**Hand-over after the customer visit: disinfection spraying mobile robot**

The customer cleans hospitals, schools and offices at night. Staff now carry sprayers, miss rooms and breathe the spray. They want a self-driving robot that disinfects a floor alone. We would build 1,200 a year.

**Fogging**
- 16 L of ready-mixed disinfectant (chlorine or peroxide based), put out at 3 L/h.
- Droplets of 10 microns or less, over a 4 m circle, leaving above 1,150 mm to clear beds and desks.
- One failed part must not put liquid on the floor or the electrics.
- Daily cleaning of the wetted wear parts without tools.

**Driving**
- The narrowest passage is 700 mm, and it must turn round in it. Height up to 1,450 mm.
- 1.2 m/s in clear corridors, ramps to 9°, door sills of 20 mm. Floors may be damp. There are open stairwells.
- A stop device to IEC 60947-5-1 that a standing person reaches.

**Power**
- 24 V class. The site's energy plan allows 270 W mean draw, driving at full output.
- One charge lasts 5.3 h, a full tank. Recharge within 3.5 h.
- Their docks stay: 29.4 V, 20 A, with sprung pins of about 10 N. They need four contact faces of 26 x 7 mm at the robot's front, in rows 106 and 143 mm above the floor and columns 38 mm apart, one pole to each column. An infrared beacon sits in the middle.

**Weight and load**
- At most 62 kg empty, because two people lift it into a van.
- The standing frame bears 40 kg of load in all, liquid included.

**Cost and maker**
- Build cost of 2,900 euros. Tooling has to pay back in the first year.
- The maker is a sheet-metal and plastics shop that assembles small machines. Its moulding press takes pieces up to 450 x 300 mm, and it has one welder.

# The design

## What the corridor and the tank ask

The robot weighs 55 kg empty and 71 kg full. On 9°, with 2% rolling drag, each of two driven wheels of 140 mm needs 71 x 9.81 x (0.156 + 0.02) x 0.07 / 2 = 4.3 N m. At 1.2 m/s they turn at 164 rpm. A tankful lasts 16 / 3 = 5.3 h, so 270 W takes 1,440 Wh.

## Choices that fix the layout

| Question | Chosen | Rejected, and why |
|---|---|---|
| Fog | Four 50 W ultrasonic heads and a 2 W fan | Air-blast nozzles: about 36 L/min at 3 bar is 84 W ideal, or 280 W at 30% efficiency. That alone passes the 270 W |
| Liquid | 16 L tank above a small basin | One tub of the basin's area: its level would fall 350 mm, while the heads work under 26 to 36 mm |
| Steering | Two driven wheels on the middle axis, four castors | An axle 150 mm further back: the far corners sweep a 903 mm circle |
| Drive | Hub motors, direct | Inboard gearmotors: only 75 mm lies between battery and tyre |
| Large shells | Formed ABS sheet | Moulded: skirt, collar, cheeks and bumpers exceed the press |

The body is 490 x 540 mm with 100 mm corners. About its middle it sweeps 2 x (√(145² + 170²) + 100) = 647 mm.

## Keeping two tyres pressed down between four castors

Rigid wheels would hang in the air over a dip. Each wheel therefore sits on a steel arm with its pivot 97 mm ahead of the axle. A spring of 1.05 N/mm, shortened from 181 to 110 mm, presses the arm's tail; with the wheel's weight, each tyre carries about 147 N. The wheel drops 18 mm and rises 14 mm before rubber takes over.

The pivot lies only 47 mm above the floor, so each newton of thrust changes the tyre load by 47 / 97 = 0.48 N. Forward thrust adds load and braking removes it.

The hub motors give 5 N m rated and 9 N m peak. Their axles have two flats, clamped into the arm by a cap.

## Sixteen litres above the electronics

The tank feeds the basin by gravity through a hand cock and two normally closed valves in series. If one sticks open, the other shuts. Two floats hold the level. An overflow 20 mm above the upper float leads to a welded drip tray of about 4 L without an outlet, where a leak sensor cuts one valve directly. The fogger board lies outside the tray, under a sloping cover.

The fan blows over a weir and under a baffle. Fog rises through a 74 mm bore (64 mm at the joints), up a mast that passes through the tank, to four flat nozzles. Their mouths stand 1,294 mm above the floor. Condensate runs back into the basin.

## A frame that one welder can keep up with

The frame is bolted. Only the tray's ends and nuts are TIG welded, and four strap nuts are projection welded to the shelf. The TIG seams come to about 1.1 m a robot, or under 6 m a working day at 1,200 a year. The 6.35 mm plate stays at the bottom. Making deck and sprayer plate as thick would add about 8 kg and pass the 62 kg limit, so both are 3.04 mm.

The floor plate is weakest in the 22.8 mm web between battery opening and castor well. With 63 kg above it on four side posts, each brings 155 N at 84 mm. The suspension takes back about 60 N at 51 mm. That leaves 10 N m on 22.8 x 6.35² / 6 = 153 mm³, or 65 MPa against 235.

| Pieces | Material | Process and what it asks |
|---|---|---|
| Floor plate, castor bridges | S235, 6.35 | Laser, bent at 8 mm radius, tapped |
| Deck, sprayer plate | S235, 3.04 | Laser, flat |
| Ten identical posts | Aluminium | Turned, tapped at both ends |
| Swing arms; clevises | S235; aluminium | Milled from bar |
| Skirt, bumpers, collar, cheeks | ABS | Formed with 3° draft, then trimmed |
| Flat housing panels | ABS, acrylic | Cut from sheet; top cover hot bent |
| Basin, lid, head, nozzles | PP | Moulded, drafted |
| Light band | PC | Moulded as two equal halves, to fit the press |
| Tank | HDPE | Rotomoulded, 4 mm wall |
| Drip tray, shelf, tank straps | Stainless 304 | Laser, bent |
| Mast | PVC pipe 80 x 3 | Sawn |

Formed shells need far cheaper tools than moulds of that size. Bumpers, band halves and castor bridges are each one piece used twice.

## Power, leads and sensing

The mean draw is fogger 224 + logic 24 + drive 16 (at 0.5 m/s) + relays 4 = 268 W. The battery holds 25.2 V x 72 Ah = 1,814 Wh. A tankful takes 1,440 / 25.2 = 57 Ah, which are back in 57 / 20 = 2.9 h. A regulator holds the fogger at 24 V as the pack runs down.

Bought parts include motors, castors, battery, computer, servo driver, lidar, cameras, sensors, valves, cocks and atomizers. Motor leads leave through the hollow axles, with a slack loop for the suspension. Two round plugs and the two cameras' USB leads join base and sprayer. The mast has no wiring. On the power board the battery lead has an XT60 plug. The other leads have plug-in terminals, which would fit each other's sockets, so coding pins let each lead that does harm in a wrong socket into its own only.

The lidar looks out through an 18 mm slot between deck and light band. Six floor sensors guard against stairs. The corner ones look 68 mm beyond the trailing castors. At 0.3 m/s and 0.9 m/s² the robot stops in 50 mm. Higher speed is allowed only straight ahead, while the depth camera sees the floor.

## Putting it together and getting back in

1. Castor bridges, arms and springs go on the floor plate, then the board tray and posts.
2. Skirt, bumpers and deck follow.
3. The sprayer is built on its own plate and lowered on. Shelf, tank and hood come next.
4. Mast and head push on, and the battery goes in from below. Its hatch and the service panel close the base.

The base's fuses lie behind a service panel at the rear of the skirt. Four thumb screws free the grille, and four knurled nuts open a 110 x 66 mm handhole to atomizers and floats. Tank and basin drain by cocks, without current.

## Verdicts

- **16 L:** met; the tank holds about 16.9 L to the brim.
- **3 L/h:** not shown. The heads' rating, 4 x 750 ml/h, leaves nothing for the fog that condenses and runs back. The output at the nozzles is to be tested; if it falls short, stronger heads are needed, and the 270 W has no room for them.
- **10 microns, 4 m circle:** to be tested.
- **Fog above 1,150 mm:** met, 1,294 mm.
- **Turning in 700 mm:** met, 647 mm, with only 26 mm a side.
- **Height:** met, 1,300 mm.
- **Mass:** met, 55 kg.
- **40 kg load:** to be tested. Only the floor plate's web is worked out, at 65 MPa; deck, sprayer plate and bridges are not.
- **1.2 m/s:** met on the motors' rated 164 rpm at 24 V, with no reserve, and straight ahead over seen floor only. Whether they reach it at 21 V, the pack's lowest, has to be worked out from their no-load speed.
- **9° ramp:** torque met, 4.3 of 5 N m. Climbing needs 123 N of thrust on 353 N of tyre load, a friction coefficient of 0.35. Holding the speed downhill takes 95 N on 248 N, or 0.38, but stopping at 0.9 m/s² takes 95 + 71 x 0.9 = 159 N on 218 N, or 0.73. So ramps and sills are marked on its map, and the controller sends it down backwards, where braking adds tyre load: 159 N on 370 N, or 0.43. Damp ramps are to be tested.
- **20 mm sill:** missed from a standstill when full, and likely to need a run-up, which is to be tested. Against a 20 mm edge a 75 mm castor needs a push of √(37.5² - 17.5²) / 17.5 = 1.9 times its load. The motors peak at 2 x 9 / 0.07 = 257 N, enough for 136 N on the front pair, and that takes a friction coefficient of about 0.6. With 417 N on the tyres, that pair of the full robot carries (697 - 417) / 2 = 140 N. The driven wheels can't start against the edge either, as that takes a friction coefficient of √(70² - 50²) / 50 = 0.98. Castors of 100 mm won't fit: they swing through at least 2 x (50 + 30) = 160 mm, and 146 mm lie between clevis and skirt. So the controller has the robot meet each sill at 0.3 m/s, and back off 300 mm for a new run after a stop: 200 mm until the castors trail, and 0.3² / (2 x 0.5) = 0.09 m to gain speed. Its 71 x 0.3² / 2 = 3.2 J then help the motors to lift the front pair, which takes 140 x 0.02 = 2.8 J. Missed too if the full robot stops with its driven wheels against a narrow sill and its front castors already beyond it. Backwards it has no room for a run, and as thrust then takes load off the tyres, the front pair carries at least (697 - 294) / 2 = 201 N and needs a push of 1.9 x 201 = 382 N, above the motors' 257 N. There it calls for help, and has to be helped over by hand. Ground clearance is 25 mm.
- **Stairwells:** to be tested on damp floors, and just after a change of direction. Until the castors swing round, the leading pair touches the floor only 8 mm inside the corner sensors. From 0.3 m/s it would stop 42 mm too late, so for the first 200 mm, over six times the castors' trail of 30 mm, the controller has it creep at 0.05 m/s and stop in 0.05² / (2 x 0.9) = 0.0014 m. Whether the castors have always swung round by then is to be tested.
- **270 W:** missed at a mean 0.5 m/s once the holding brakes are in: 268 W without them, and about 274 W if each takes 3 W to stay released. A steady 1.2 m/s would take about 284 W without them, so each 0.1 m/s less saves (284 - 268) / 7 = 2.3 W. With the brakes the controller therefore holds the mean speed to 0.3 m/s, at 274 - 2 x 2.3 = 269 W, and the measured draw is to correct it.
- **5.3 h:** met when new on the battery's rating, 1,814 / 270 = 6.7 h. Not shown at 80% capacity: 5.4 h is a margin of only 1% on an estimated draw, which has to be measured. A pack of 60 Ah would fall to 4.5 h, about 2.5 L short of a tankful. Covering that takes 1,440 / 0.8 / 25.2 = 71.4 Ah. The board tray lies 12 mm above the battery, so the pack has 6 Ah cells in place of 5 Ah ones, in the same case. Its maker has yet to confirm that, and the weight of 7 kg. If it can't supply such a pack, does the customer accept 13.5 L from an aged one?
- **Recharge:** to be tested after a tankful; 2.9 h at a steady 20 A leaves 0.6 h for the current to taper off. Missed from flat, which takes 72 / 20 = 3.6 h, so the robot goes to its dock as soon as the tank is empty. As the docks stay at 20 A, does the customer accept the longer charge from flat?
- **Dock:** size, rows, columns and poles of the contacts are as given. Their faces stand about 14 mm behind the bumper's front, so the reach of the dock's pins is to be tested. Four pins push with 4 x 10 = 40 N against 55 x 9.81 x 0.02 = 11 N of rolling drag, so a switched-off robot can creep off them until the holding brakes are in.
- **Liquid kept in:** met on the level for a stuck valve or a leaking basin; to be tested on a ramp, where the tray holds less. Missed for a split tank, a leaking tank drain cock or a leak above the valves, as 16 L exceeds the tray, and for a leaking basin drain cock, which stands outside the tray. The tray must grow to hold a full tank below the fan, the valve coils and the plugs of the atomizers' leads, also on 9°, and reach under that cock; its size and their height have to be worked out, within the 7 kg and the 150 mm of height left for all changes.
- **Disinfectants:** PP, HDPE, PVC, FKM, EPDM, silicone and stainless are wetted in normal use; life to be tested.
- **Tool-free cleaning:** no tools needed; the reach to the front atomizers is to be tested.
- **Stop device:** reach met, with its head 733 mm above the floor, where IEC 60204-1 asks for at least 600 mm. The bought unit's conformity to the standard is to be confirmed.
- **Working alone:** not shown. How it covers every room, and stops fogging when someone comes near, has to be worked out in the controller and tested.
- **Cost and payback:** not costed; pieces, bought parts and tools have to be priced before release. Formed shells, repeated pieces and the bolted frame serve cost and payback.

One more thing must change. There is no holding brake, so a switched-off robot creeps on a ramp and must be parked on the level. Spring-applied brakes must hold both hubs, though only 2 W of the 270 W are left to release them at a mean 0.5 m/s. Only 7 mm lie between hub and arm, so their place has to be worked out. The model below has neither these brakes nor the larger drip tray, and its release waits for both.

design.py (build123d, millimetres) builds the pieces and their assembly, and ends with product, the parts list, where each made piece names the folder of its shop programs. Its other words: bodies: what moves as one, the first standing still; joins: how the copies of a body hold; joints: a tree, each at 0 in the pose drawn; flexible: thin and springy; stops: copies that meet at the end of a range; rolls: how it runs on the floor; springs: their two ends; cables: drawn only; order: each copy with the way it comes from, and how far; show: about six seconds of the product at work; comes_out: pulls right out; along: threaded on before the wire is fixed; tube: a soft hose that may be pinched shut; carries: the load of its use; yearly: how many are made in a year; spec: the ratings, loads, sizes and flows of such a product; drives: what moves each axis; tools: tool points with their payload. Part 1 of 5:

FILE: design.py
"""Disinfection spraying mobile robot: a differential-drive base under a 16 L ultrasonic fogger. It drives toward -y; its left is +x."""
import math
from functools import cache

from build123d import *

LENGTH, WIDTH, HEIGHT = 540, 490, 1300
SIDES = (1, -1)


def tan(degrees):
    return math.tan(math.radians(degrees))


def cos(degrees):
    return math.cos(math.radians(degrees))


def sin(degrees):
    return math.sin(math.radians(degrees))


def four(x, y):
    return [(x, -y), (-x, -y), (x, y), (-x, y)]


# Stock and shop sizes
PLATE, DECK_T, SHEET, THIN, STRIP = 6.35, 3.04, 1.9, 1.52, 0.76
PLATE_BEND, SHEET_BEND = 8, 2
WALL, PANEL = 3, 4
FORM_DRAFT, MOULD_DRAFT, CORE_DRAFT = 3, 1, 0.6
CLEAR = {3: 3.4, 4: 4.5, 5: 5.5, 6: 6.6, 8: 9}
WIDE = {3: 3.8, 4: 5.2}  # clearance holes where a formed or moulded piece meets sheet
WELD_NUT_HOLE, INSERT_HOLE, STANDOFF_HOLE, STANDOFF_L, PCB = 6, 4, 4.2, 10, 1.6
WASHER, LARGE_WASHER = (7, 3.2, 0.5), (9, 3.2, 0.8)  # ISO 7089 and ISO 7093, M3
WASHER4, NUT4_H = (9, 4.3, 0.8), 3.2  # ISO 7089 and ISO 4032, M4
G14, G14_PITCH, G14_CORE = 13.157, 1.337, 11.8  # ISO 228 G1/4
LEAD_IN, TAP_SPARE, GLUE_LINE, SEAM = 0.5, 3, 0.1, 0.3
EDGE_BREAK = 0.3  # on the cut edges of floor plate and deck that a hand meets; it is not drawn

# Bumpers and skirt
CLEARANCE, BUMPER_H, BASE_R, BUMPER_EDGE, BUMPER_SPLIT = 25, 55, 100, 4, 3
BASE_CORNER = (WIDTH / 2 - BASE_R, LENGTH / 2 - BASE_R)
BUMPER_GAP, BUMPER_PLAY, BUMPER_FLOAT = 7, 5.5, 0.3
SKIRT_INSET = WALL + BUMPER_GAP
SKIRT_Z, CREASE_Z, BASE_TOP, SHOULDER, CREASE_R, SHOULDER_R = 30, 198, 232, 38, 20, 10
SKIRT_OPENING, SCALLOP_R = (360, 410, 35), 9.5
SERVICE_Z, SERVICE_OPENING, SERVICE_PANEL, SERVICE_T, SERVICE_SCREWS = 146, (240, 66, 10), (266, 86, 7), 2, four(126, 36)
BUMPER_SCREW_Z, BUMPER_SCREW_Y, BUMPER_SCREW_PITCH = 55, 115, 44
SLEEVE_D, SLEEVE_HOLE, SLEEVE_FLANGE, SLEEVE_FLANGE_T, SLEEVE_SINK = 11, 12, 15.875, 1, 11.2  # for ISO 10642 M5
SLEEVE_L = SKIRT_INSET + WALL + BUMPER_FLOAT
PAD_SIZE, PAD_FREE, PAD_HOLE = (74, 26, 4), 10, 11.2
EDGE_Z, EDGE_H, EDGE_T, EDGE_HOLE = 48, 14, 6.5, 5  # sensing edge behind each bumper
SONAR_Z, SONAR_PITCH, SONAR_SPREAD = 182, 28, 10
PROBE_D, PROBE_HOLE, PROBE_FLANGE, PROBE_L = 13.9, 14, 17, 16
DOCK_Z, CONTACT_GRID, CONTACT_SIZE, CONTACT_PROUD = 124.5, (38, 37), (26, 7), 1.5
BLOCK_SIZE, BLOCK_POCKET, BLOCK_EYE = (80, 56, 8), 5, 14.5
CONTACT_BOSS, CONTACT_BOSS_L = 6.4, BLOCK_SIZE[2] - BLOCK_POCKET + 0.2
CONTACT_SEAT, CONTACT_WINDOW = ([size + play for size in CONTACT_SIZE] for play in (0.2, 0.6))
CONTACT_H, CONTACT_THREAD = BLOCK_POCKET + WALL + CONTACT_PROUD, 8

# Chassis
FLOOR_Z, FLOOR_SIZE, FLOOR_HORN = 30, (430, 506), (100, 150)
FLOOR_TOP = FLOOR_Z + PLATE
TAB_W, TAB_TOP = 70, 70
TRACK, WHEEL_D, TYRE_W = 390, 140, 42
AXLE_Z = WHEEL_D / 2
WHEEL_WELL, AXLE_WELL = (168, 73), (128, 32)
CASTOR_X, CASTOR_Y, CASTOR_WELL = 140, 180, 70
BRIDGE_SIZE, BRIDGE_LEG_W, BRIDGE_FOOT, BRIDGE_RELIEF, BRIDGE_SCREWS = (370, 84), 120, 30, (6.5, 15), (40, 61)
POST_D, POST_THREAD = 15.875, 16
POSTS = four(183, 114) + [(0, -CASTOR_Y), (0, CASTOR_Y)]
DECK_SIZE = (388, 438, 49)
DECK_Z = BASE_TOP + SEAM
DECK_TOP = DECK_Z + DECK_T
POST_L = DECK_Z - FLOOR_TOP
CLIFF_SENSORS = [(s * 80, -240) for s in SIDES]
CLIFF_RECESS_D, CLIFF_RECESS = 17.5, 3.5  # their faces pass 12 over a 20 sill
CLIFF_X, CLIFF_Y, EAR_L, EAR_W = 194, 218, 44, 24  # four more look down from ears of the bridges, outside the castors' tracks

# Suspension
ARM_X, ARM_BAR, ARM_NOSE, ARM_TAIL, ARM_REACH, SPRING_Y = 150, 25.4, 9, 91, 100, 55
ARM_TILT, ARM_TOP = 15, 100  # the pivot lies as low as the floor plate allows, so that thrust and braking change the tyre's load little
AXLE_D, AXLE_FLATS, AXLE_BORE, CLAMP_GAP = 16, 13, 9, 0.5
ARM_LOW = CLAMP_GAP - AXLE_FLATS / 2
ARM_FRONT, PIVOT_UP = -ARM_REACH - ARM_NOSE, ARM_LOW + ARM_NOSE
PIVOT_Y = -ARM_REACH * cos(ARM_TILT) - PIVOT_UP * sin(ARM_TILT)
PIVOT_Z = AXLE_Z - ARM_REACH * sin(ARM_TILT) + PIVOT_UP * cos(ARM_TILT)
ROD_SLOT, ROD_SLOT_Y = (40, 11), 66
CAP_L, CAP_T, CAP_PITCH, CAP_THREAD = 50, 12.7, 32, 14
CLEVIS_SIZE, CLEVIS_GAP, CLEVIS_BRIDGE, CLEVIS_PITCH, CLEVIS_THREAD = (50.8, 31.75, 48), 27.7, 7, 39, 12
CLEVIS_NOSE, CLEVIS_SCREW_Y = 12, 12  # ahead of the pin, and behind it
CLEVIS_SCREWS = [(s * ARM_X + k * CLEVIS_PITCH / 2, PIVOT_Y + CLEVIS_SCREW_Y) for s in SIDES for k in SIDES]
PIN_D, PIN_PLAY, PIN_HEAD, PIN_HEAD_H, PIN_TIP = 10, 0.03, 14.287, 2.5, 3
PIN_GRIP, PIN_GROOVE_W = CLEVIS_SIZE[0] + 0.5, 1.1  # DIN 471 groove
ROD_D, ROD_L, ROD_THREAD, ROD_THREAD_L, ROD_FOOT_THREAD = 9.525, 188, 8, 32, 13
# 147 N on each tyre, and 100 N at full droop. The castors keep the other 250 N of the empty robot, and stay down at the motors' rated torque.
SPRING_D, SPRING_WIRE, SPRING_COILS, SPRING_FREE, SPRING_L = 24, 2.2, 22, 181, 110
SEAT_D, SEAT_T, SEAT_PILOT, SEAT_PILOT_H = 25.4, 6, 19, 4
DROOP, BUMP = 10.5, 8.5  # the wheel drops 18 and rises 14 to the rubber, which gives 10 more
DROOP_STOP_D, BUMP_STOP_D, STOP_BORE = 22, 16, 9
DROOP_STOP_L = round(PIVOT_Z - ARM_NOSE / cos(ARM_TILT - DROOP) + (SPRING_Y - PIVOT_Y - DROOP_STOP_D / 2) * tan(ARM_TILT - DROOP) - FLOOR_TOP, 1)
BUMP_STOP_Z = PIVOT_Z + (SPRING_Y - PIVOT_Y + 6) * tan(BUMP) + (ARM_TOP - PIVOT_Z) / cos(BUMP)
BUMP_STOP_L = ARM_TOP + SPRING_L - SEAT_PILOT_H - BUMP_STOP_Z

# Battery, boards and sensors of the base
BATTERY, BATTERY_R, BATTERY_EDGE, BATTERY_PLAY, BATTERY_FOAM, BATTERY_FOAM_FREE = (198, 202, 90), 12, 3, 0.5, 3.4, 5
BATTERY_TOP = FLOOR_Z + BATTERY[2]
HATCH, HATCH_SCREWS = (214, 246, 25), four(70, 112)
STRAP_X, STRAP_Y, STRAP_W, STRAP_L, STRAP_LEG = 114.5, 44, 40, 248, BATTERY[0] / 2 + BATTERY_PLAY
BOARD_TRAY_Z, BOARD_TRAY_SIZE, TRAY_LEG_Y, TRAY_LEG_W, TRAY_FOOT, TRAY_SCREWS = 132, (264, 272), 141, 184, 27, (76, 158)
BOARD_TRAY_TOP = BOARD_TRAY_Z + SHEET
COMPUTER, COMPUTER_AT, COMPUTER_PITCH = (120, 90, 40), (-66, -88), (100, 70)
DRIVER, DRIVER_AT, DRIVER_PITCH = (97, 150, 31), (-78, 59), (80, 130)
POWER_BOARD, POWER_AT, MAIN_FUSE_AT, MAIN_FUSE_PEG = (130, 146), (58, 60), (50, 53.5), 2.4
MOTION_BOARD, MOTION_AT = (110, 80), (68, -86)
BOARD_MARGIN, BOARD_R = 5, 3
GROMMET_HOLE, LEAD_CLIP_Y, LEAD_CLIP_Z, LEAD_CLIP_RISE, LEAD_LOOP_Y = 20, -54.5, 112, 4.5, -80
LEAD_X, LEAD_Y, BATTERY_LEAD = STRAP_LEG + SHEET + LEAD_CLIP_RISE, -29.5, (-16, 8)
TRAY_GROMMETS = [(LEAD_X, LEAD_Y), (-LEAD_X, LEAD_Y), BATTERY_LEAD]
LIDAR_Y, LIDAR_Z, LIDAR_D, LIDAR_BASE_H, LIDAR_HEAD_H, LIDAR_PITCH = -125, 212, 76, 22, 18, 40
LIDAR_BRACKET, LIDAR_BRACKET_FOOT, LIDAR_SCREWS = (88, 70), 22, (57, 22)
SPEAKER_AT, SPEAKER_CUT, SPEAKER_PITCH = (-95, 150), 48, 42
ROUTER, ROUTER_AT, ROUTER_PITCH = (80, 56, 24), (100, 130), (64, 40)
REGULATOR, REGULATOR_AT, REGULATOR_PITCH = (100, 70, 24), (-72, 60), (84, 54)
SOCKETS, SOCKET_HOLE, DECK_GROMMET = [(30, 182), (-30, 182)], 20.2, (66, 182)  # GX20
SOCKET_BACK, SOCKET_NUT_H, PLUG_L, PLUG_RING = 13.5, 2, 45, 3.5
PLUG_Z = DECK_TOP + SOCKET_NUT_H + 0.1 - PLUG_RING
POWER_PORTS = {
    "battery": (50, 34), "drive": (-56, 49), "fogger": (-22, 33), "charge": (38, 34), "right brake": (-58, -16), "left brake": (22, -16),
    "switches": (-42, -64), "driver stop": (-58, -46), "computer": (-16, -64), "router": (0, -64), "motion": (20, -64),
}
MOTION_PORTS = {
    **{f"probe {k + 1}": (-39 + 12 * k, -33) for k in range(7)}, **{f"cliff {k + 1}": (-45, 8 * k - 20) for k in range(6)}, "front edge": (44, -16), "rear edge": (44, 2),
    "power": (26, 33), "sprayer": (4, 33), "driver": (-16, 33), "computer": (-38, 33),
}

# Sprayer frame
SPRAYER_Z, SPRAYER_SIZE = 256, (400, 426, 55)
SPRAYER_TOP = SPRAYER_Z + DECK_T
SPACERS, SPACER_D, SPACER_L, DOWEL_D, DOWEL_H = four(164, 70), 19.05, SPRAYER_Z - DECK_TOP, 12, 2.8
PLUG_OPENING, PLUG_OPENING_AT = (168, 34), (16, 182)
DRIP_FRONT, DRIP_REAR, DRIP_SIDE_H, DRIP_END_H, WELD_LAND = -144, 164, 52, 48, 3.5  # it holds 4 L, more than the basin
DRIP_TOP = SPRAYER_TOP + THIN
PIPE_GROMMET, LEAK_AT, LEAK_SENSOR = (25, 19, 31), (-56, 136), (14, 24, 10)
SADDLE, SADDLE_X, SADDLE_Y = (20, 42), 180, 85
HOOD_SCREW_Y, HOOD_SCREW_Z, HOOD_NUT_D, HOOD_NUT_L = 100, 292, 12.7, 8.5
HOOD_SLEEVE_D, HOOD_HOLE, HOOD_FLANGE, HOOD_FLANGE_T, HOOD_FLOAT = 8, 8.5, 12.7, 1, 0.3
HOOD_SLEEVE_L = WALL + HOOD_FLOAT
FOGGER_BOARD, FOGGER_AT = (170, 60), (0, -179)
FOGGER_PORTS = {**{f"atomizer {k + 1}": (x, 22) for k, x in enumerate((-42, -18, 14, 38))}, "power": (66, 10), "signal": (-72, 8), "low float": (-62, -23), "front strip": (56, -23), "rear strip": (-48, -23), "gauge": (-30, -23), "tank": (-10, -23), "fan": (10, -23), "valve": (24, -23), "high float": (40, -23), "guard": (-73, -7), "leak": (-62, 22)}
SPLASH_W, SPLASH_FRONT, SPLASH_L, SPLASH_H, SPLASH_SLOPE, SPLASH_LIP = 200, -206, 86, 76, 8, 12
SPLASH_T, SPLASH_LEG, SPLASH_FOOT, SPLASH_LEG_Y = 1.21, 24, 22, -190
SPLASH_SCREWS = [(s * (SPLASH_W + SPLASH_FOOT + 4) / 2, SPLASH_LEG_Y) for s in SIDES]
SHELF_POSTS, SHELF_Z = four(120, 128), DRIP_TOP + POST_L
SHELF_UP, SHELF_DOWN, SHELF_PLAY, SHELF_RELIEF, SHELF_INSET, OUTLET_OPENING = 25, 34, 1.5, 4, 5, 30
CAMERA_TAB_W, STRAP_TAB_W = 80, 140

# Basin and tank
BASIN, BASIN_R, BASIN_EDGE, BASIN_RIM_Z, BASIN_FLANGE = (240, 200, 162), 16, 6, 445, 16
BASIN_Z = BASIN_RIM_Z - BASIN[2]
BASIN_LEGS, LEG_D, LEG_PILOT = four(104, 55), 10, 3.3
SUMP, SUMP_DEPTH, SUMP_EDGE = (32, 30, 5), 8, 4
LID_SCREW_X, LID_SCREW_Y = BASIN[0] / 2 + 9, BASIN[1] / 2 + 9
LID_SCREWS = four(50, LID_SCREW_Y) + four(104, LID_SCREW_Y) + four(LID_SCREW_X, 70) + [(LID_SCREW_X, 0), (-LID_SCREW_X, 0)]
GASKET_T, GASKET_GAP, GASKET_HOLE, LID_BOSS, LID_RIB, LID_RIB_INSET = 3, 2, 8, 7.6, (2, 12), 8.5
LID_Z = BASIN_RIM_Z + GASKET_GAP
BAFFLE, BAFFLE_Y, SLOSH_RIB = (140, 2.6, 70), -72, (2.6, 170, 70)
ATOMIZERS, ATOMIZER_D, ATOMIZER_H, ATOMIZER_LEAD = four(40, 40), 68, 26, 3.5
NEST_PIN, NEST_PIN_H, NEST_PLAY = (4, 3.4), 16, 0.3
HANDHOLE, HANDHOLE_RIM, HANDHOLE_Z, HANDHOLE_STUDS = (110, 66, 10), (154, 82, 6), 391, four(66, 30)
HANDHOLE_GASKET_T, HANDHOLE_GAP = 6, WASHER4[2] + NUT4_H
BUNG_HOLE, BUNG_PITCH, BUNG_UP = 12, 22, 21
BUNGS = [(k * BUNG_PITCH / 2, BUNG_UP) for k in (-1, 1, -3, 3)]
FLOATS, FLOAT_THREAD = [(16, 338), (-16, 348)], 12  # side by side, so that a lean moves both alike
FAN_Z, WEIR_Z, DRAIN_X, DRAIN_Z, FEED_Z, OVERFLOW_Z = 411, 388, -85, 290, 338, 372
PORT_D, PORT_BORE, PORT_PILOT, PORT_THREAD, PORT_L, DRAIN_L = 20, 8, 12, 10, 20, 98
ELBOW_REACH, ELBOW_SIDE, BARB_L, VALVE_H, VALVE_SEAT, SWIVEL_FLATS, SWIVEL_H, COIL_W = 12, 14, 16, 35, 2.5, 17, 5, 21
HOSE, HOSE_BEND, HOSE_SHORT, CLIP_W = (12, 8), 28, 3, 6
DRAIN_HOSE_L, HOLDER_X, HOLDER_RISE = 200, 90, 7.5
OVERFLOW_HOSE_L, DUCKBILL, TANK_HOSE_TURN = 60, (14, 14, 5.5), 45
OUTLET_X, OUTLET_Y = 94, BASIN[1] / 2 - (BASIN_RIM_Z - FEED_Z) * tan(MOULD_DRAFT) + (PORT_L + ELBOW_REACH) * cos(MOULD_DRAFT)
OUTLETS = [(s * OUTLET_X, OUTLET_Y) for s in SIDES]  # the left one feeds the basin, the right one drains the tank
TANK, TANK_R, TANK_EDGE, TANK_WALL, CHIMNEY_D, CHIMNEY_DRAFT = (330, 310, 203), 40, 14, 4, 92, 2
TANK_Z = SHELF_Z + SHEET
TANK_TOP = TANK_Z + TANK[2]
TANK_RIB_R, TANK_RIB_DEPTH, LEVEL_AT, LEVEL_SENSOR = 30, 4, (-88, -134), (28, 32, 12)
TANK_STRAP_Y, TANK_STRAP_W, TANK_STRAP_Z, TANK_STRAP_SLOT = 54, 20, 438, 9
FILLER_AT, FILLER_HOLE, NECK_D, NECK_BORE, NECK_H, NECK_FLANGE, NECK_PITCH = (-40, 100), 48, 50, 43, 48, 66, 2
FILLER_CAP_D, FILLER_CAP_DEPTH = 55, 12
NECK_SHOULDER, NECK_PLAY, FILLER_SEAL_D, FILLER_SEAL_T = 21.5, 4, 68, 10

# Light band, collar and housing
COLLAR_SIZE, COLLAR_Z, COLLAR_TOP, COLLAR_EDGE = (416, 442, 63), 274, 372, 6
COLLAR_OPENING = ((350, 324), (280, 356))
BAND_Z, BAND_H, BAND_WALL, BAND_FLANGE, BAND_SPLIT = 253, 24, 3.2, 22, 0.25
BAND_PLAY = 0.6  # the band's rim stands inside the collar, so that run-off drips clear
BAND_SCREWS = [(190, -50), (-190, -50), (136, -204), (-136, -204)]
LED_Z, LED_H, LED_T = 261, 10, 2
STOP_HOLE, STOP_KEY, STOP_KEY_REACH = 22.5, 3.2, 13  # IEC 60947-5-1, with its key
BUTTON_HOLE, LINER_SCREW_HOLE = 19.5, 3.9
STOP_AT, BUTTON_AT, COCK_WINDOW, COCK_WINDOW_Z = (42, 112), (58, 332), (60, 68, 8), 296
HOUSING, CHEEK_TOP, CHEEK_R, CHEEK_DEPTH, CHEEK_EDGE = 376, 700, 36, 25, 12
CHEEK_H, CHEEK_X = CHEEK_TOP - COLLAR_TOP, HOUSING / 2 - CHEEK_DEPTH
INSET_SIZE, INSET_Z, INSET_T, RECESS = (326, 256, 16), 548, 3, 2.8
LINER_T, LINER_OPENING, GROOVE_DEPTH, GROOVE_PLAY, LINER_SCREW_Y, LINER_PILOT = 8, (324, 300, 20), 3, 0.15, 171, (2.8, 15)
LINER_X = CHEEK_X - LINER_T
PANEL_W, PANEL_Y, COVER_TOP, COVER_Z, COVER_R = 2 * (LINER_X + GROOVE_DEPTH), 184, 694, 642, 45
SLIT, SLIT_Z = (50, 10), 440
DEPTH_CAMERA, DEPTH_CAMERA_PITCH = (90, 24, 21), 60
VIDEO_AT, VIDEO_D = (120, 628), 12
GAUGE_AT, GAUGE_BEZEL, GAUGE_BODY = (-129, 386), (50, 18), (40, 13)
GRILLE, GRILLE_T, GRILLE_Z, GRILLE_OPENING, GRILLE_SCREWS = (280, 104, 6), 2.5, 425, (244, 92, 4), four(131, 36)
GRILLE_INSERT = 5  # for M4

# Mast and head
MAST_D, MAST_BORE = 80, 74  # PVC pipe 80 x 3
FOOT_D, FOOT_RIM, FOOT_H, FOOT_NECK, FOOT_WALL, FOOT_SCREW_R, FOOT_PILOT = 122, 7, 32, 86, 2.5, 49, 2.3
FOOT_EDGE, FOOT_KNEE_R = 5, 8
SOCKET_H, SPIGOT_D, SPIGOT_BORE, SPIGOT_L, SPIGOT_COLLAR, SPIGOT_GLUE = 30, 73, 64, 26, 3, 18
SPIGOT_SEAT, SEAL_BORE, SEAL_ROOT, SEAL_CORD, SEAL_GROOVE, SEAL_DEPTH = 73.7, 69, 69.4, 2.5, 3.4, 14
HEAD_D, HEAD_Z, BOWL_H, HEAD_TURN = 118, 1222, 48, 52
MAST_Z = LID_Z + WALL + SOCKET_H + SPIGOT_COLLAR
MAST_L = HEAD_Z - BOWL_H - SPIGOT_COLLAR - MAST_Z
NOZZLE_RISE, NOZZLE_DROP, NOZZLE_ROOT, NOZZLE_L, HEAD_CAP_H, HEAD_CAP_R = 25, 6, 44, 140, 24, 18
NOZZLE_FOOT, NOZZLE_TIP, NOZZLE_PLUG, NOZZLE_PLUG_L, NOZZLE_INLET, NOZZLE_MOUTH = (49, 19), (40, 13), (45, 15.6), 1.5, (42, 12.6), (36.4, 9.4)

# Bought units
HUB_RIM_R, HUB_RING_R, HUB_GAP_R, HUB_SCREW_R, HUB_STACK, HUB_TEETH, HUB_POLES = 60, 54, 48, 57, 20, 18, 20
HUB_TOOTH_W, HUB_MAGNET_T, HUB_MAGNET_GAP = 7, 2, 2
HUB_COIL = [(30, 10), (44, 15)]  # radius and width, at the tooth's root and under its tip
HUB_LEAD_HOLE, HUB_LEAD_Z = 6, -7
CASE_THREAD = 7
FLOAT_SEAL = (14, 2)

# Swivel castor
CASTOR_D = 75  # wheel diameter
CASTOR_W = 25  # tread width
CASTOR_H = 100  # total height, floor to plate top
CASTOR_PL = 77  # plate length
CASTOR_PW = 67  # plate width
CASTOR_PT = 2.5  # plate thickness
CASTOR_HX = 61.5  # bolt holes apart, along the plate's length
CASTOR_HY = 51.5  # bolt holes apart, along its width
CASTOR_HOLE = 8.2  # bolt hole
CASTOR_OFF = 30  # axle behind the swivel axis
CASTOR_HUB = 32  # hub length, between the fork's legs
CASTOR_AXLE = 8  # axle bolt
CASTOR_T = 2.5  # fork sheet thickness
CASTOR_RACE = 50  # diameter of the swivel bearing
CASTOR_RH = 9  # height of the swivel bearing

# Stop button
STOP_D = 22  # threaded body in the hole
STOP_COLLAR = 29.5  # collar diameter
STOP_COLLAR_H = 11  # collar height
STOP_HEAD = 40  # mushroom head diameter
STOP_HEAD_H = 19  # head height
STOP_RISE = 39  # head's top above the panel
STOP_TRAVEL = 5  # travel to the latch
STOP_PANEL = 2  # panel thickness that it is drawn for
STOP_MAX_PANEL = 5  # thickest panel
STOP_NUT = 29  # fixing ring diameter
STOP_NUT_H = 6  # fixing ring height
STOP_DEEP = 30  # depth behind the panel's front
STOP_BLOCK_W = 10  # width of one contact block
STOP_BLOCK_L = 38  # length of the contact blocks
STOP_BLOCKS = 2  # contact blocks side by side
STOP_SCREW = 5.5  # head of a terminal screw, turned from behind

# Fan
FAN_S = 60  # side of the square frame
FAN_T = 25  # depth of the frame
FAN_P = 50  # pitch of the four screw holes
FAN_HOLE = 4.3  # screw hole
FAN_FL = 4  # thickness of each of the two flanges
FAN_BORE = 57  # air duct's inner diameter
FAN_HUB = 31  # rotor hub's diameter
FAN_BLADES = 7  # blades
FAN_ARMS = 3  # struts that hold the motor
FAN_ARM = 3  # depth of the struts
FAN_WIRE = 1.2  # lead's outer diameter

# Pivot bush
BUSH_BORE = 10  # shaft diameter
BUSH_OD = 12  # housing bore
BUSH_L = 10  # length in all, flange included
BUSH_FLANGE = 18  # flange diameter
BUSH_T = 1  # flange thickness
BUSH_CH = 0.8  # length of the lead-in outside

# Power button
BUTTON_BARREL = 19  # barrel thread, major diameter
BUTTON_HEAD = 22  # head diameter
BUTTON_HEAD_H = 2  # head height
BUTTON_BUTTON = 14.5  # button diameter
BUTTON_RAISE = 0.3  # how far the button stands above the head
BUTTON_TRAVEL = 2.5  # button travel
BUTTON_THREAD_L = 16  # threaded length behind the panel's front
BUTTON_DEPTH = 30  # depth behind the panel's front, without the tabs
BUTTON_TABS = [[-4.75, 0], [0, 0], [4.75, 0]]  # tabs' places, x and y
BUTTON_TAB_L = 7  # tab length
BUTTON_NUT = 22  # nut across flats
BUTTON_PANEL = 2  # panel thickness for which the nut is drawn

# Drain cock
COCK_D = 13.157  # thread, major diameter
COCK_BORE = 8  # bore
COCK_L = 42  # length, end to end
COCK_DEEP = 9  # depth of the female thread
COCK_MALE = 9  # length of the male thread
COCK_AF = 20  # both hexagons, across flats
COCK_BALL = 13  # ball diameter
COCK_STEM = 5  # stem diameter
COCK_H = 27  # from the pipe's axis to the handle's top
COCK_REACH = 24  # length of the T handle

# Circlip
CIRCLIP_T = 1  # ring thickness
CIRCLIP_LUG = 3.3  # height of the lugs, across the ring
CIRCLIP_B = 1.8  # ring's width opposite the gap
CIRCLIP_HOLE = 1.5  # plier holes
CIRCLIP_WIDE = 3.0  # width of a lug, along the ring
CIRCLIP_GROOVE = 9.6  # groove diameter
CIRCLIP_GAP = 2.4  # gap between the lugs, fitted


# ---------------------------------------------------------------- shared geometry
UP = (Align.CENTER, Align.CENTER, Align.MIN)
DOWN = (Align.CENTER, Align.CENTER, Align.MAX)
FLIP = Rot(180, 0, 0)


def on_wall(x, y, z, azimuth, lean):
    """A place on a wall that faces azimuth and leans back by lean: z points out of it, y up it."""
    out = (cos(azimuth) * cos(lean), sin(azimuth) * cos(lean), sin(lean))
    return Plane((x, y, z), (-sin(azimuth), cos(azimuth), 0), out).location


def base_radius(z, inset):
    """Corner radius of the base at height z, inset behind the bumper's face."""
    return BASE_R - (z - CLEARANCE) * tan(FORM_DRAFT) - inset / cos(FORM_DRAFT)


def base_outline(z, inset):
    r = base_radius(z, inset)
    return 2 * (BASE_CORNER[0] + r), 2 * (BASE_CORNER[1] + r), r


def on_base(x, y, azimuth, z, inset=SKIRT_INSET):
    """On the base's wall, outward from the point x, y of the rectangle between its corner centres; z holds on the skirt's face."""
    r = base_radius(z, SKIRT_INSET)
    return on_wall(x + r * cos(azimuth), y + r * sin(azimuth), z, azimuth, FORM_DRAFT) * Pos(0, 0, SKIRT_INSET - inset)


def on_collar(along, azimuth, z):
    """On a flat side of the collar."""
    out = COLLAR_SIZE[azimuth % 180 == 90] / 2 - (z - COLLAR_Z) * tan(FORM_DRAFT)
    x, y = (along, out * sin(azimuth)) if azimuth % 180 else (out * cos(azimuth), along)
    return on_wall(x, y, z, azimuth, FORM_DRAFT)


def on_basin(along, azimuth, z):
    """On the outside of a flat wall of the basin."""
    out = BASIN[azimuth % 180 == 90] / 2 - (BASIN_RIM_Z - z) * tan(MOULD_DRAFT)
    x, y = (along, out * sin(azimuth)) if azimuth % 180 else (out * cos(azimuth), along)
    return on_wall(x, y, z, azimuth, -MOULD_DRAFT)


def grown(outline, by):
    return outline[0] + 2 * by, outline[1] + 2 * by, outline[2] + by


def board_holes(size, at=(0, 0)):
    """At the corners, and half way along a long board."""
    x, y = size[0] / 2 - BOARD_MARGIN, size[1] / 2 - BOARD_MARGIN
    return [(at[0] + u, at[1] + v) for u, v in four(x, y) + [(0, -y), (0, y)] * (size[0] > 2 * size[1])]


def unit_holes(pitch, at=(0, 0)):
    return [(at[0] + x, at[1] + y) for x, y in four(pitch[0] / 2, pitch[1] / 2)]


def bent_section(path, thickness, radius):
    """The section of a bent sheet: one face follows path, and the sheet lies on its left."""
    points = [Vector(p) for p in path]
    lefts = [(b - a).normalized().rotate(Axis.Z, 90) for a, b in zip(points, points[1:])]
    mitres = [lefts[0], *((m + n) / (1 + m.dot(n)) for m, n in zip(lefts, lefts[1:])), lefts[-1]]
    other = [p + m * thickness for p, m in zip(points, mitres)]
    with BuildSketch() as section:
        Polygon(*points, *other[::-1], align=None)
        for k in range(1, len(points) - 1):
            inner, outer = (other[k], points[k]) if lefts[k - 1].cross(lefts[k]).Z > 0 else (points[k], other[k])
            fillet(section.vertices().sort_by_distance(inner)[0], radius)
            fillet(section.vertices().sort_by_distance(outer)[0], radius + thickness)
    return section.sketch


def both_ways(half):
    """A path that is symmetric about u = 0, from its right half."""
    return [(-u, v) for u, v in half[::-1]] + half


def turned(*profile):
    """A half section (r, z), ready to revolve about z."""
    with BuildSketch(Plane.XZ) as section:
        Polygon(*profile, align=None)
    return section.sketch


def formed_body(outline, height, edge, inset=0, below=0):
    """The drafted body of a formed shell. With inset it is the room inside, which reaches on below the rim."""
    with BuildPart() as body:
        with BuildSketch(Plane.XY.offset(-below)):
            RectangleRounded(*grown(outline, below * tan(FORM_DRAFT) - inset / cos(FORM_DRAFT)))
        extrude(amount=height - inset + below, taper=FORM_DRAFT)
        fillet(body.edges().group_by(Axis.Z)[-1], edge - inset)
    return body.part


BUMPER_SCREWS = [on_base(s * BASE_CORNER[0], e * (BUMPER_SCREW_Y + k * BUMPER_SCREW_PITCH / 2), 90 - 90 * s, BUMPER_SCREW_Z, 0) for e in (-1, 1) for s in SIDES for k in SIDES]
SONARS = [
    *(on_base(-BASE_CORNER[0], -BASE_CORNER[1], 225 + k * SONAR_SPREAD, SONAR_Z) for k in (-1, 1)),
    *(on_base(k * SONAR_PITCH / 2, -BASE_CORNER[1], 270, SONAR_Z) for k in (-1, 1)),
    *(on_base(BASE_CORNER[0], -BASE_CORNER[1], 315 + k * SONAR_SPREAD, SONAR_Z) for k in (-1, 1)),
]
DOCK = on_base(0, -BASE_CORNER[1], 270, DOCK_Z)
SERVICE = on_base(0, BASE_CORNER[1], 90, SERVICE_Z)
SERVICE_BOLTS = [SERVICE * Pos(x, y) for x, y in SERVICE_SCREWS]
CONTACTS = [DOCK * Pos(x, y) for x, y in unit_holes(CONTACT_GRID)]
EDGE_HOLES = [on_base(0, e * BASE_CORNER[1], 90 * e, EDGE_Z + EDGE_H / 2) for e in (-1, 1)]
HOOD_SCREWS = [on_collar(e * HOOD_SCREW_Y, a, HOOD_SCREW_Z) for a in (0, 180) for e in SIDES]
STOP, BUTTON = Pos(*STOP_AT, COVER_TOP), on_collar(BUTTON_AT[0], 90, BUTTON_AT[1])
BAND_BOLTS = [(x, e * y) for e in SIDES for x, y in BAND_SCREWS]
LINER_SCREWS = four(LINER_X + LINER_T / 2, LINER_SCREW_Y)
FOOT_SCREWS = [(FOOT_SCREW_R * cos(a), FOOT_SCREW_R * sin(a)) for a in (30, 150, 270)]
FAN, DRAIN, FEED, OVERFLOW = on_basin(0, 270, FAN_Z), on_basin(DRAIN_X, 90, DRAIN_Z), on_basin(OUTLET_X - 2 * HOSE_BEND, 90, FEED_Z), on_basin(0, 180, OVERFLOW_Z)
HANDHOLE_PLACE = on_basin(0, 90, HANDHOLE_Z)
PIPE_Z = DRAIN_Z - (DRIP_REAR - WELD_LAND - DRAIN.position.Y) * tan(MOULD_DRAFT)  # where the drain pipe leaves the drip tray
FLOAT_PLACES = [on_basin(y, 0, z) for y, z in FLOATS]
NOZZLES = [Pos(0, 0, -NOZZLE_DROP) * on_wall(0, 0, 0, a, NOZZLE_RISE) * Pos(0, 0, NOZZLE_ROOT) for a in (0, 90, 180, 270)]  # on the head cap


# ---------------------------------------------------------------- chassis
def make_floor_plate(recesses=True):
    lean = lambda z: BASE_CORNER[0] + base_radius(z, SKIRT_INSET + WALL)
    tabs = bent_section(both_ways([(lean(FLOOR_Z), 0), (lean(TAB_TOP), TAB_TOP - FLOOR_Z)]), PLATE, PLATE_BEND)
    with BuildPart() as plate:
        with BuildSketch():
            Rectangle(*FLOOR_SIZE)
        extrude(amount=PLATE)
        for end in SIDES:  # tabs for skirt and bumpers
            with BuildSketch(Plane.XZ.offset(end * BUMPER_SCREW_Y)):
                add(tabs)
            extrude(amount=TAB_W / 2, both=True)
        with BuildSketch():  # wells for the castors; battery and drive wheels come out downward
            RectangleRounded(*grown((*BATTERY[:2], BATTERY_R), BATTERY_PLAY))
            with Locations(*four(CASTOR_X, CASTOR_Y)):
                Circle(CASTOR_WELL)
            with Locations(*four(FLOOR_HORN[0] + CASTOR_WELL, FLOOR_HORN[1] + CASTOR_WELL)):
                Rectangle(2 * CASTOR_WELL, 2 * CASTOR_WELL)
            for x, y in (WHEEL_WELL, AXLE_WELL):
                with Locations(*[(s * (x + 40), 0) for s in SIDES]):
                    RectangleRounded(80, 2 * y, 8)
        extrude(amount=PLATE, mode=Mode.SUBTRACT)
        with BuildSketch():
            with Locations(*POSTS, *CLEVIS_SCREWS):
                Circle(CLEAR[6] / 2)
            with Locations(*[(s * ARM_X, SPRING_Y) for s in SIDES]):
                Circle(CLEAR[5] / 2)
            with Locations(*CLIFF_SENSORS):
                Circle(PROBE_HOLE / 2 + GLUE_LINE)
            with Locations(*four(STRAP_X, STRAP_Y), *HATCH_SCREWS, *[(x, e * CASTOR_Y + y) for e in SIDES for x, y in four(*BRIDGE_SCREWS)]):
                Circle(5 / 2)  # M5
        extrude(amount=PLATE, mode=Mode.SUBTRACT)
        with Locations(*[Pos(0, 0, -FLOOR_Z) * place * Pos(0, 0, -SKIRT_INSET - WALL) for place in BUMPER_SCREWS]):
            Cylinder(5 / 2, PLATE + 1, align=DOWN, mode=Mode.SUBTRACT)  # M5
        if recesses:
            with Locations(*CLIFF_SENSORS):
                Cylinder(CLIFF_RECESS_D / 2, CLIFF_RECESS, align=UP, mode=Mode.SUBTRACT)
    return plate.part


def make_castor_bridge():
    drop, leg = CASTOR_H - FLOOR_TOP, BRIDGE_SIZE[1] / 2 - PLATE
    hat = bent_section(both_ways([(leg, 0), (leg, -drop), (leg + PLATE + BRIDGE_FOOT, -drop)]), PLATE, PLATE_BEND)
    with BuildPart() as bridge:
        with BuildSketch(Plane.YZ):
            add(hat)
        extrude(amount=BRIDGE_LEG_W / 2, both=True)
        with BuildSketch():  # wings, with a relief beside each bend
            RectangleRounded(*BRIDGE_SIZE, 10)
            with Locations((0, BRIDGE_SIZE[1] / 2), (0, -BRIDGE_SIZE[1] / 2)):
                Rectangle(BRIDGE_LEG_W, 2 * BRIDGE_RELIEF[1], mode=Mode.SUBTRACT)
            with Locations(*four((BRIDGE_LEG_W + BRIDGE_RELIEF[0]) / 2, BRIDGE_SIZE[1] / 2)):
                SlotCenterToCenter(2 * BRIDGE_RELIEF[1], BRIDGE_RELIEF[0], rotation=90, mode=Mode.SUBTRACT)
            with Locations(*[(s * (CLIFF_X - (EAR_L - EAR_W) / 2), CASTOR_Y - CLIFF_Y) for s in SIDES]):  # ears for the cliff sensors
                SlotOverall(EAR_L, EAR_W)
        extrude(amount=PLATE)
        with Locations(*[(s * CLIFF_X, CASTOR_Y - CLIFF_Y) for s in SIDES]):
            Hole(PROBE_HOLE / 2 + GLUE_LINE)
        with Locations((CASTOR_X, 0), (-CASTOR_X, 0)):
            with GridLocations(CASTOR_HX, CASTOR_HY, 2, 2):
                Hole(CLEAR[8] / 2)
        Hole(POST_D / 2 + 2)
        with Locations(*four(*BRIDGE_SCREWS)):
            Hole(CLEAR[5] / 2)
        with Locations(*[(s * TRAY_SCREWS[0], CASTOR_Y - TRAY_SCREWS[1]) for s in SIDES]):
            Hole(5 / 2)  # M5
    return bridge.part


def make_post():
    with BuildPart() as post:
        Cylinder(POST_D / 2, POST_L, align=UP)
        chamfer(post.edges().filter_by(GeomType.CIRCLE), LEAD_IN)
        with Locations(Location(), Pos(0, 0, POST_L) * FLIP):
            Cylinder(6 / 2, POST_THREAD, align=UP, mode=Mode.SUBTRACT)  # M6
            Cylinder(5 / 2, POST_THREAD + TAP_SPARE, align=UP, mode=Mode.SUBTRACT)
    return post.part


def make_deck():
    with BuildPart() as deck:
        with BuildSketch():
            RectangleRounded(*DECK_SIZE)
            for places, d in (
                (POSTS + SPACERS, CLEAR[6]),
                ([(0, LIDAR_Y)], LIDAR_D + 4),
                ([(x, LIDAR_Y + y) for x, y in four(*LIDAR_SCREWS)], 3),  # M3
                ([SPEAKER_AT], SPEAKER_CUT),
                (unit_holes((SPEAKER_PITCH, SPEAKER_PITCH), SPEAKER_AT), 3),  # M3
                (unit_holes(ROUTER_PITCH, ROUTER_AT) + unit_holes(REGULATOR_PITCH, REGULATOR_AT), CLEAR[3]),
                (SOCKETS, SOCKET_HOLE),
                ([DECK_GROMMET], GROMMET_HOLE),
            ):
                with Locations(*places):
                    Circle(d / 2, mode=Mode.SUBTRACT)
        extrude(amount=DECK_T)
    return deck.part


def make_lidar_bracket():
    rise, leg = DECK_Z - LIDAR_Z, LIDAR_BRACKET[0] / 2
    hat = bent_section(both_ways([(leg, 0), (leg, rise), (leg + LIDAR_BRACKET_FOOT, rise)])[::-1], THIN, SHEET_BEND)
    with BuildPart() as bracket:
        with BuildSketch(Plane.XZ):
            add(hat)
        extrude(amount=LIDAR_BRACKET[1] / 2, both=True)
        with Locations(*four(LIDAR_PITCH / 2, LIDAR_PITCH / 2), *four(*LIDAR_SCREWS)):
            Hole(CLEAR[3] / 2)
    return bracket.part


def make_battery_hatch():
    with BuildPart() as hatch:
        with BuildSketch():
            RectangleRounded(*HATCH)
            with Locations(*HATCH_SCREWS):
                Circle(CLEAR[5] / 2, mode=Mode.SUBTRACT)
        extrude(amount=SHEET)
    return hatch.part


def make_battery_strap():
    top = BATTERY_TOP + BATTERY_FOAM - FLOOR_TOP
    hat = bent_section(both_ways([(STRAP_LEG, top), (STRAP_LEG, 0), (STRAP_L / 2, 0)]), SHEET, SHEET_BEND)
    with BuildPart() as strap:
        with BuildSketch(Plane.XZ):
            add(hat)
        extrude(amount=STRAP_W / 2, both=True)
        with Locations((STRAP_X, 0), (-STRAP_X, 0)):
            Hole(CLEAR[5] / 2)
    return strap.part


def make_battery_pad():
    with BuildPart() as pad:
        with BuildSketch():
            RectangleRounded(BATTERY[0] - 10, STRAP_W - 4, 5)
        extrude(amount=BATTERY_FOAM_FREE)  # squeezed to BATTERY_FOAM when the hatch is screwed on
    return pad.part


def make_board_tray():
    drop, leg = BOARD_TRAY_Z - CASTOR_H - PLATE, TRAY_LEG_Y - SHEET
    hat = bent_section(both_ways([(leg, 0), (leg, -drop), (TRAY_LEG_Y + TRAY_FOOT, -drop)]), SHEET, SHEET_BEND)
    with BuildPart() as tray:
        with BuildSketch(Plane.YZ):
            add(hat)
        extrude(amount=TRAY_LEG_W / 2, both=True)
        with BuildSketch():
            RectangleRounded(BOARD_TRAY_SIZE[0], BOARD_TRAY_SIZE[1], 6)
        extrude(amount=SHEET)
        for places, d in (
            (four(*TRAY_SCREWS), CLEAR[5]),
            (unit_holes(COMPUTER_PITCH, COMPUTER_AT) + unit_holes(DRIVER_PITCH, DRIVER_AT), CLEAR[3]),
            (board_holes(POWER_BOARD, POWER_AT) + board_holes(MOTION_BOARD, MOTION_AT), STANDOFF_HOLE),
            (TRAY_GROMMETS, GROMMET_HOLE),
        ):
            with Locations(*places):
                Hole(d / 2)
    return tray.part


def circuit_board(size):
    with BuildPart() as board:
        with BuildSketch():
            RectangleRounded(*size, BOARD_R)
            with Locations(*board_holes(size)):
                Circle(3.2 / 2, mode=Mode.SUBTRACT)
        extrude(amount=PCB)
    return board.part


def make_power_board():
    with BuildPart() as board:
        add(circuit_board(POWER_BOARD))
        with Locations(MAIN_FUSE_AT):  # for the peg of the main fuse's holder
            Hole(MAIN_FUSE_PEG / 2)
    return board.part


def make_motion_board():
    return circuit_board(MOTION_BOARD)


def make_fogger_board():
    return circuit_board(FOGGER_BOARD)


# ---------------------------------------------------------------- suspension
def make_swing_arm():
    """Its origin lies on the wheel's axis."""
    with BuildPart() as arm:
        with Locations((0, (ARM_FRONT + ARM_TAIL) / 2, ARM_LOW)):
            Box(ARM_BAR, ARM_TAIL - ARM_FRONT, ARM_BAR, align=UP)
        fillet(arm.edges().group_by(Axis.Y)[0].sort_by(Axis.Z)[0], ARM_NOSE)  # round the pivot, clear of the floor plate
        Box(ARM_BAR, AXLE_D + 0.1, AXLE_FLATS, mode=Mode.SUBTRACT)  # seat of the axle's flat
        with Locations(*[(0, s * CAP_PITCH / 2, ARM_LOW) for s in SIDES]):
            Cylinder(6 / 2, CAP_THREAD, align=UP, mode=Mode.SUBTRACT)  # M6
            Cylinder(5 / 2, CAP_THREAD + TAP_SPARE, align=UP, mode=Mode.SUBTRACT)
        with BuildSketch(Plane.XY.offset(ARM_LOW)):
            with Locations((0, ROD_SLOT_Y)):
                SlotOverall(*ROD_SLOT, rotation=90)
        extrude(amount=ARM_BAR, mode=Mode.SUBTRACT)
        with Locations(Rot(-ARM_TILT, 0, 0) * Pos(0, SPRING_Y, ARM_TOP - AXLE_Z)):  # a level flat for the spring
            Box(ARM_BAR, 3 * SPRING_D, ARM_BAR, align=UP, mode=Mode.SUBTRACT)
        with Locations(Location((0, -ARM_REACH, PIVOT_UP), (0, 90, 0))):
            Hole(BUSH_OD / 2)  # H7
        chamfer(arm.edges().filter_by(GeomType.CIRCLE).filter_by(lambda e: abs(e.radius - BUSH_OD / 2) < 0.01), LEAD_IN)
    return arm.part


def make_axle_cap():
    with BuildPart() as cap:
        Box(ARM_BAR, CAP_L, CAP_T, align=DOWN)
        with GridLocations(0, CAP_PITCH, 1, 2):
            Hole(CLEAR[6] / 2)
    return cap.part


def make_clevis():
    """It stands astride the arm; its origin lies under the pin."""
    with BuildPart() as clevis:
        with Locations((0, CLEVIS_SIZE[1] / 2 - CLEVIS_NOSE, 0)):
            Box(*CLEVIS_SIZE, align=UP)
            Box(CLEVIS_GAP, CLEVIS_SIZE[1], CLEVIS_SIZE[2] - CLEVIS_BRIDGE, align=UP, mode=Mode.SUBTRACT)
        with Locations(*[(s * CLEVIS_PITCH / 2, CLEVIS_SCREW_Y) for s in SIDES]):
            Cylinder(6 / 2, CLEVIS_THREAD, align=UP, mode=Mode.SUBTRACT)  # M6
            Cylinder(5 / 2, CLEVIS_THREAD + TAP_SPARE, align=UP, mode=Mode.SUBTRACT)
        with Locations(Location((0, 0, PIVOT_Z - FLOOR_TOP), (0, 90, 0))):
            Hole(PIN_D / 2)  # H7
        ends = clevis.edges().filter_by(GeomType.CIRCLE).sort_by(Axis.X)
        chamfer([ends[0], ends[-1]], LEAD_IN)
        chamfer(clevis.edges().group_by(Axis.Z)[0].filter_by(Axis.Y).sort_by(Axis.X)[1:3], 2 * LEAD_IN)
    return clevis.part

def make_pivot_pin():
    """Its origin lies under the head."""
    r, tip = (PIN_D - PIN_PLAY) / 2, -PIN_GRIP - PIN_GROOVE_W - PIN_TIP
    with BuildPart() as pin:
        revolve(turned((0, tip), (r - LEAD_IN, tip), (r, tip + LEAD_IN), (r, 0), (PIN_HEAD / 2, 0), (PIN_HEAD / 2, PIN_HEAD_H), (0, PIN_HEAD_H)), Axis.Z)
        with BuildSketch(Plane.XY.offset(-PIN_GRIP)):
            Circle(PIN_D)
            Circle(CIRCLIP_GROOVE / 2, mode=Mode.SUBTRACT)
        extrude(amount=-PIN_GROOVE_W, mode=Mode.SUBTRACT)
    return pin.part


def make_guide_post():
    r, t = ROD_D / 2, ROD_THREAD / 2
    with BuildPart() as rod:
        revolve(turned((0, 0), (r, 0), (r, ROD_L - ROD_THREAD_L), (t, ROD_L - ROD_THREAD_L), (t, ROD_L - 1), (t - 1, ROD_L), (0, ROD_L)), Axis.Z)  # M8 on top
        Cylinder(5 / 2, ROD_FOOT_THREAD, align=UP, mode=Mode.SUBTRACT)  # M5
        Cylinder(4.2 / 2, ROD_FOOT_THREAD + TAP_SPARE, align=UP, mode=Mode.SUBTRACT)
    return rod.part


def make_spring_seat():
    """Its origin lies on the spring's end."""
    with BuildPart() as seat:
        Cylinder(SEAT_D / 2, SEAT_T, align=UP)
        Cylinder(SEAT_PILOT / 2, SEAT_PILOT_H, align=DOWN)
        chamfer(seat.edges().group_by(Axis.Z)[0], LEAD_IN)
        Hole(ROD_THREAD / 2)  # M8
    return seat.part


def sleeve(outside, bore, length):
    with BuildPart() as tube:
        with BuildSketch():
            Circle(outside / 2)
            Circle(bore / 2, mode=Mode.SUBTRACT)
        extrude(amount=length)
    return tube.part


def make_spring():
    return sleeve(SPRING_D, SPRING_D - 2 * SPRING_WIRE, SPRING_L)


def make_droop_stop():
    return sleeve(DROOP_STOP_D, STOP_BORE, DROOP_STOP_L)


def make_bump_stop():
    return sleeve(BUMP_STOP_D, STOP_BORE, BUMP_STOP_L)


# ---------------------------------------------------------------- shells of the base
def skirt_body(inset=0, below=0):
    crease = CREASE_Z - inset * sin((SHOULDER + FORM_DRAFT) / 2) / cos((SHOULDER - FORM_DRAFT) / 2)
    with BuildPart() as body:
        with BuildSketch(Plane.XY.offset(-below)):
            RectangleRounded(*base_outline(SKIRT_Z - below, SKIRT_INSET + inset))
        extrude(amount=crease - SKIRT_Z + below, taper=FORM_DRAFT)
        extrude(body.faces().sort_by(Axis.Z)[-1], amount=BASE_TOP - inset - crease, taper=SHOULDER)
        level = lambda: body.edges().filter_by(lambda e: e.bounding_box().size.Z < 0.01).group_by(Axis.Z)
        fillet(level()[1], CREASE_R - inset)
        fillet(level()[-1], SHOULDER_R - inset)
    return body.part


def skirt_opening():
    with BuildSketch() as opening:
        RectangleRounded(*SKIRT_OPENING)
        with Locations(*[(math.copysign(SKIRT_OPENING[0] / 2, x), y) for x, y in POSTS[:4]]):  # clear of the posts
            SlotCenterToCenter(2 * (POSTS[0][0] - SKIRT_OPENING[0] / 2), 2 * SCALLOP_R)
    return opening.sketch


def make_skirt():
    own = Pos(0, 0, -SKIRT_Z)
    with BuildPart() as skirt:
        add(skirt_body())
        add(skirt_body(WALL, 1), mode=Mode.SUBTRACT)
        with BuildSketch(Plane.XY.offset(BASE_TOP - SKIRT_Z)):
            add(skirt_opening())
        extrude(amount=-2 * WALL, mode=Mode.SUBTRACT)
        for places, d in ((SONARS + [DOCK], PROBE_HOLE), (EDGE_HOLES, EDGE_HOLE), (BUMPER_SCREWS, SLEEVE_HOLE), (SERVICE_BOLTS, INSERT_HOLE)):
            with Locations(*[own * place for place in places]):
                Cylinder(d / 2, 2 * (SKIRT_INSET + 2 * WALL), mode=Mode.SUBTRACT)
        with BuildSketch(*[Plane(own * place) for place in CONTACTS]):
            SlotOverall(*CONTACT_WINDOW)
        extrude(amount=2 * WALL, both=True, mode=Mode.SUBTRACT)
        with BuildSketch(Plane(own * SERVICE)):  # a hand reaches fuses and plugs here
            RectangleRounded(*SERVICE_OPENING)
        extrude(amount=2 * WALL, both=True, mode=Mode.SUBTRACT)
    return skirt.part


def make_service_panel():
    with BuildPart() as panel:
        with BuildSketch():
            RectangleRounded(*SERVICE_PANEL)
            with Locations(*SERVICE_SCREWS):
                Circle(WIDE[3] / 2, mode=Mode.SUBTRACT)
        extrude(amount=SERVICE_T)
    return panel.part


def bumper_body(inset=0, below=0):
    return formed_body((WIDTH, LENGTH, BASE_R), BUMPER_H, BUMPER_EDGE, inset, below)


BUMPER_OPENING = base_outline(CLEARANCE + BUMPER_H, SKIRT_INSET - BUMPER_PLAY)
BUMPER_SLOTS = [Pos(0, -BUMPER_PLAY / 2, -CLEARANCE) * place for place in BUMPER_SCREWS[:4]]


def make_bumper():
    """It slides on its sleeves, and the pads push it back. The sensing edge trips after 2 mm, and the lip meets the skirt after 5.3."""
    with BuildPart() as bumper:
        add(bumper_body())
        add(bumper_body(WALL, 1), mode=Mode.SUBTRACT)
        with BuildSketch():
            RectangleRounded(*BUMPER_OPENING)
        extrude(amount=BUMPER_H, mode=Mode.SUBTRACT)
        split(bisect_by=Plane.XZ.offset(BUMPER_SPLIT))
        with BuildSketch(*[Plane(place) for place in BUMPER_SLOTS]):
            SlotCenterToCenter(BUMPER_PLAY, SLEEVE_HOLE)
        extrude(amount=2 * WALL, both=True, mode=Mode.SUBTRACT)
    return bumper.part


def make_bumper_sleeve():
    """The screw clamps it to the floor plate's tab, and skirt and bumper float on it. Its flange lies on z = 0."""
    bore, sink = CLEAR[5] / 2, SLEEVE_SINK / 2
    with BuildPart() as bush:
        revolve(turned((bore, -SLEEVE_L), (SLEEVE_D / 2, -SLEEVE_L), (SLEEVE_D / 2, 0), (SLEEVE_FLANGE / 2, 0), (SLEEVE_FLANGE / 2, SLEEVE_FLANGE_T), (sink, SLEEVE_FLANGE_T), (bore, SLEEVE_FLANGE_T - sink + bore)), Axis.Z)
        chamfer(bush.edges().group_by(Axis.Z)[0].sort_by(SortBy.RADIUS)[-1], LEAD_IN)
    return bush.part


def make_bumper_pad():
    with BuildPart() as pad:
        with BuildSketch():
            RectangleRounded(*PAD_SIZE)
            with GridLocations(BUMPER_SCREW_PITCH, 0, 2, 1):
                Circle(PAD_HOLE / 2, mode=Mode.SUBTRACT)
        extrude(amount=PAD_FREE)  # squeezed to BUMPER_GAP
    return pad.part


def make_contact_block():
    """Its front lies on z = 0."""
    with BuildPart() as block:
        Box(*BLOCK_SIZE, align=DOWN)
        with BuildSketch():
            with GridLocations(*CONTACT_GRID, 2, 2):
                SlotOverall(*CONTACT_SEAT)
        extrude(amount=-BLOCK_POCKET, mode=Mode.SUBTRACT)
        with GridLocations(*CONTACT_GRID, 2, 2):
            Hole(CLEAR[6] / 2)
        Hole(BLOCK_EYE / 2)  # the docking eye passes here
    return block.part


def make_contact():
    """Its boss reaches through the block, so that the lead's lug is clamped on brass."""
    with BuildPart() as contact:
        with BuildSketch():
            SlotOverall(*CONTACT_SIZE)
        extrude(amount=CONTACT_H)
        Cylinder(CONTACT_BOSS / 2, CONTACT_BOSS_L, align=DOWN)
        with Locations((0, 0, -CONTACT_BOSS_L)):
            Cylinder(3 / 2, CONTACT_THREAD, align=UP, mode=Mode.SUBTRACT)  # M3
            Cylinder(2.5 / 2, CONTACT_THREAD + 1.5, align=UP, mode=Mode.SUBTRACT)
    return contact.part


# ---------------------------------------------------------------- sprayer frame
def make_slot_spacer():
    r, top = DOWEL_D / 2 - 0.05, SPACER_L + DOWEL_H
    with BuildPart() as spacer:
        revolve(turned((0, 0), (SPACER_D / 2, 0), (SPACER_D / 2, SPACER_L), (r, SPACER_L), (r, top - LEAD_IN), (r - LEAD_IN, top), (0, top)), Axis.Z)
        Hole(6 / 2)  # M6
    return spacer.part


def make_sprayer_plate():
    with BuildPart() as plate:
        with BuildSketch():
            RectangleRounded(*SPRAYER_SIZE)
            with Locations(PLUG_OPENING_AT):  # finger and thumb reach each plug's ring here
                RectangleRounded(*PLUG_OPENING, 12, mode=Mode.SUBTRACT)
            for places, d in (
                (SPACERS, DOWEL_D + 0.3),
                (SHELF_POSTS, CLEAR[6]),
                (BASIN_LEGS, WIDE[4]),
                (BAND_BOLTS, 3),  # M3
                (SPLASH_SCREWS, 4),  # M4
                (board_holes(FOGGER_BOARD, FOGGER_AT), STANDOFF_HOLE),
            ):
                with Locations(*places):
                    Circle(d / 2, mode=Mode.SUBTRACT)
        extrude(amount=DECK_T)
    return plate.part


def drip_side(z):
    """The outside of the tray at z above its underside; the hood nuts reach from there to the collar."""
    return COLLAR_SIZE[0] / 2 - (SPRAYER_TOP + z - COLLAR_Z) * tan(FORM_DRAFT) - (WALL + HOOD_NUT_L) / cos(FORM_DRAFT)


def make_drip_tray():
    """A trough without an outlet, which keeps overflow and leaks on board. Its ends are TIG welded in, and what is screwed through its floor is bedded in silicone."""
    trough = bent_section(both_ways([(drip_side(0), 0), (drip_side(DRIP_SIDE_H), DRIP_SIDE_H)]), THIN, SHEET_BEND)
    with BuildPart() as tray:
        with BuildSketch(Plane.XZ.offset(-DRIP_REAR)):
            add(trough)
        extrude(amount=DRIP_REAR - DRIP_FRONT)
        for places, d in ((SPACERS + SHELF_POSTS, CLEAR[6]), (BASIN_LEGS, WIDE[4])):
            with Locations(*places):
                Hole(d / 2)
    return tray.part


def tray_end():
    """It stands on the tray's floor, which lies on y = 0."""
    half = lambda y: drip_side(THIN + y) - THIN / cos(FORM_DRAFT)
    with BuildSketch() as end:
        Polygon(*both_ways([(half(0), 0), (half(DRIP_END_H), DRIP_END_H)]), align=None)
        fillet(end.vertices().group_by(Axis.Y)[0], SHEET_BEND)
    return end.sketch


def make_tray_front():
    with BuildPart() as end:
        extrude(tray_end(), amount=THIN)
    return end.part


def make_tray_rear():
    with BuildPart() as end:
        with BuildSketch():
            add(tray_end())
            with Locations((DRAIN_X, PIPE_Z - DRIP_TOP)):  # a grommet seals the drain pipe, and bears it when its cock is turned
                Circle(PIPE_GROMMET[0] / 2, mode=Mode.SUBTRACT)
        extrude(amount=SHEET)
    return end.part
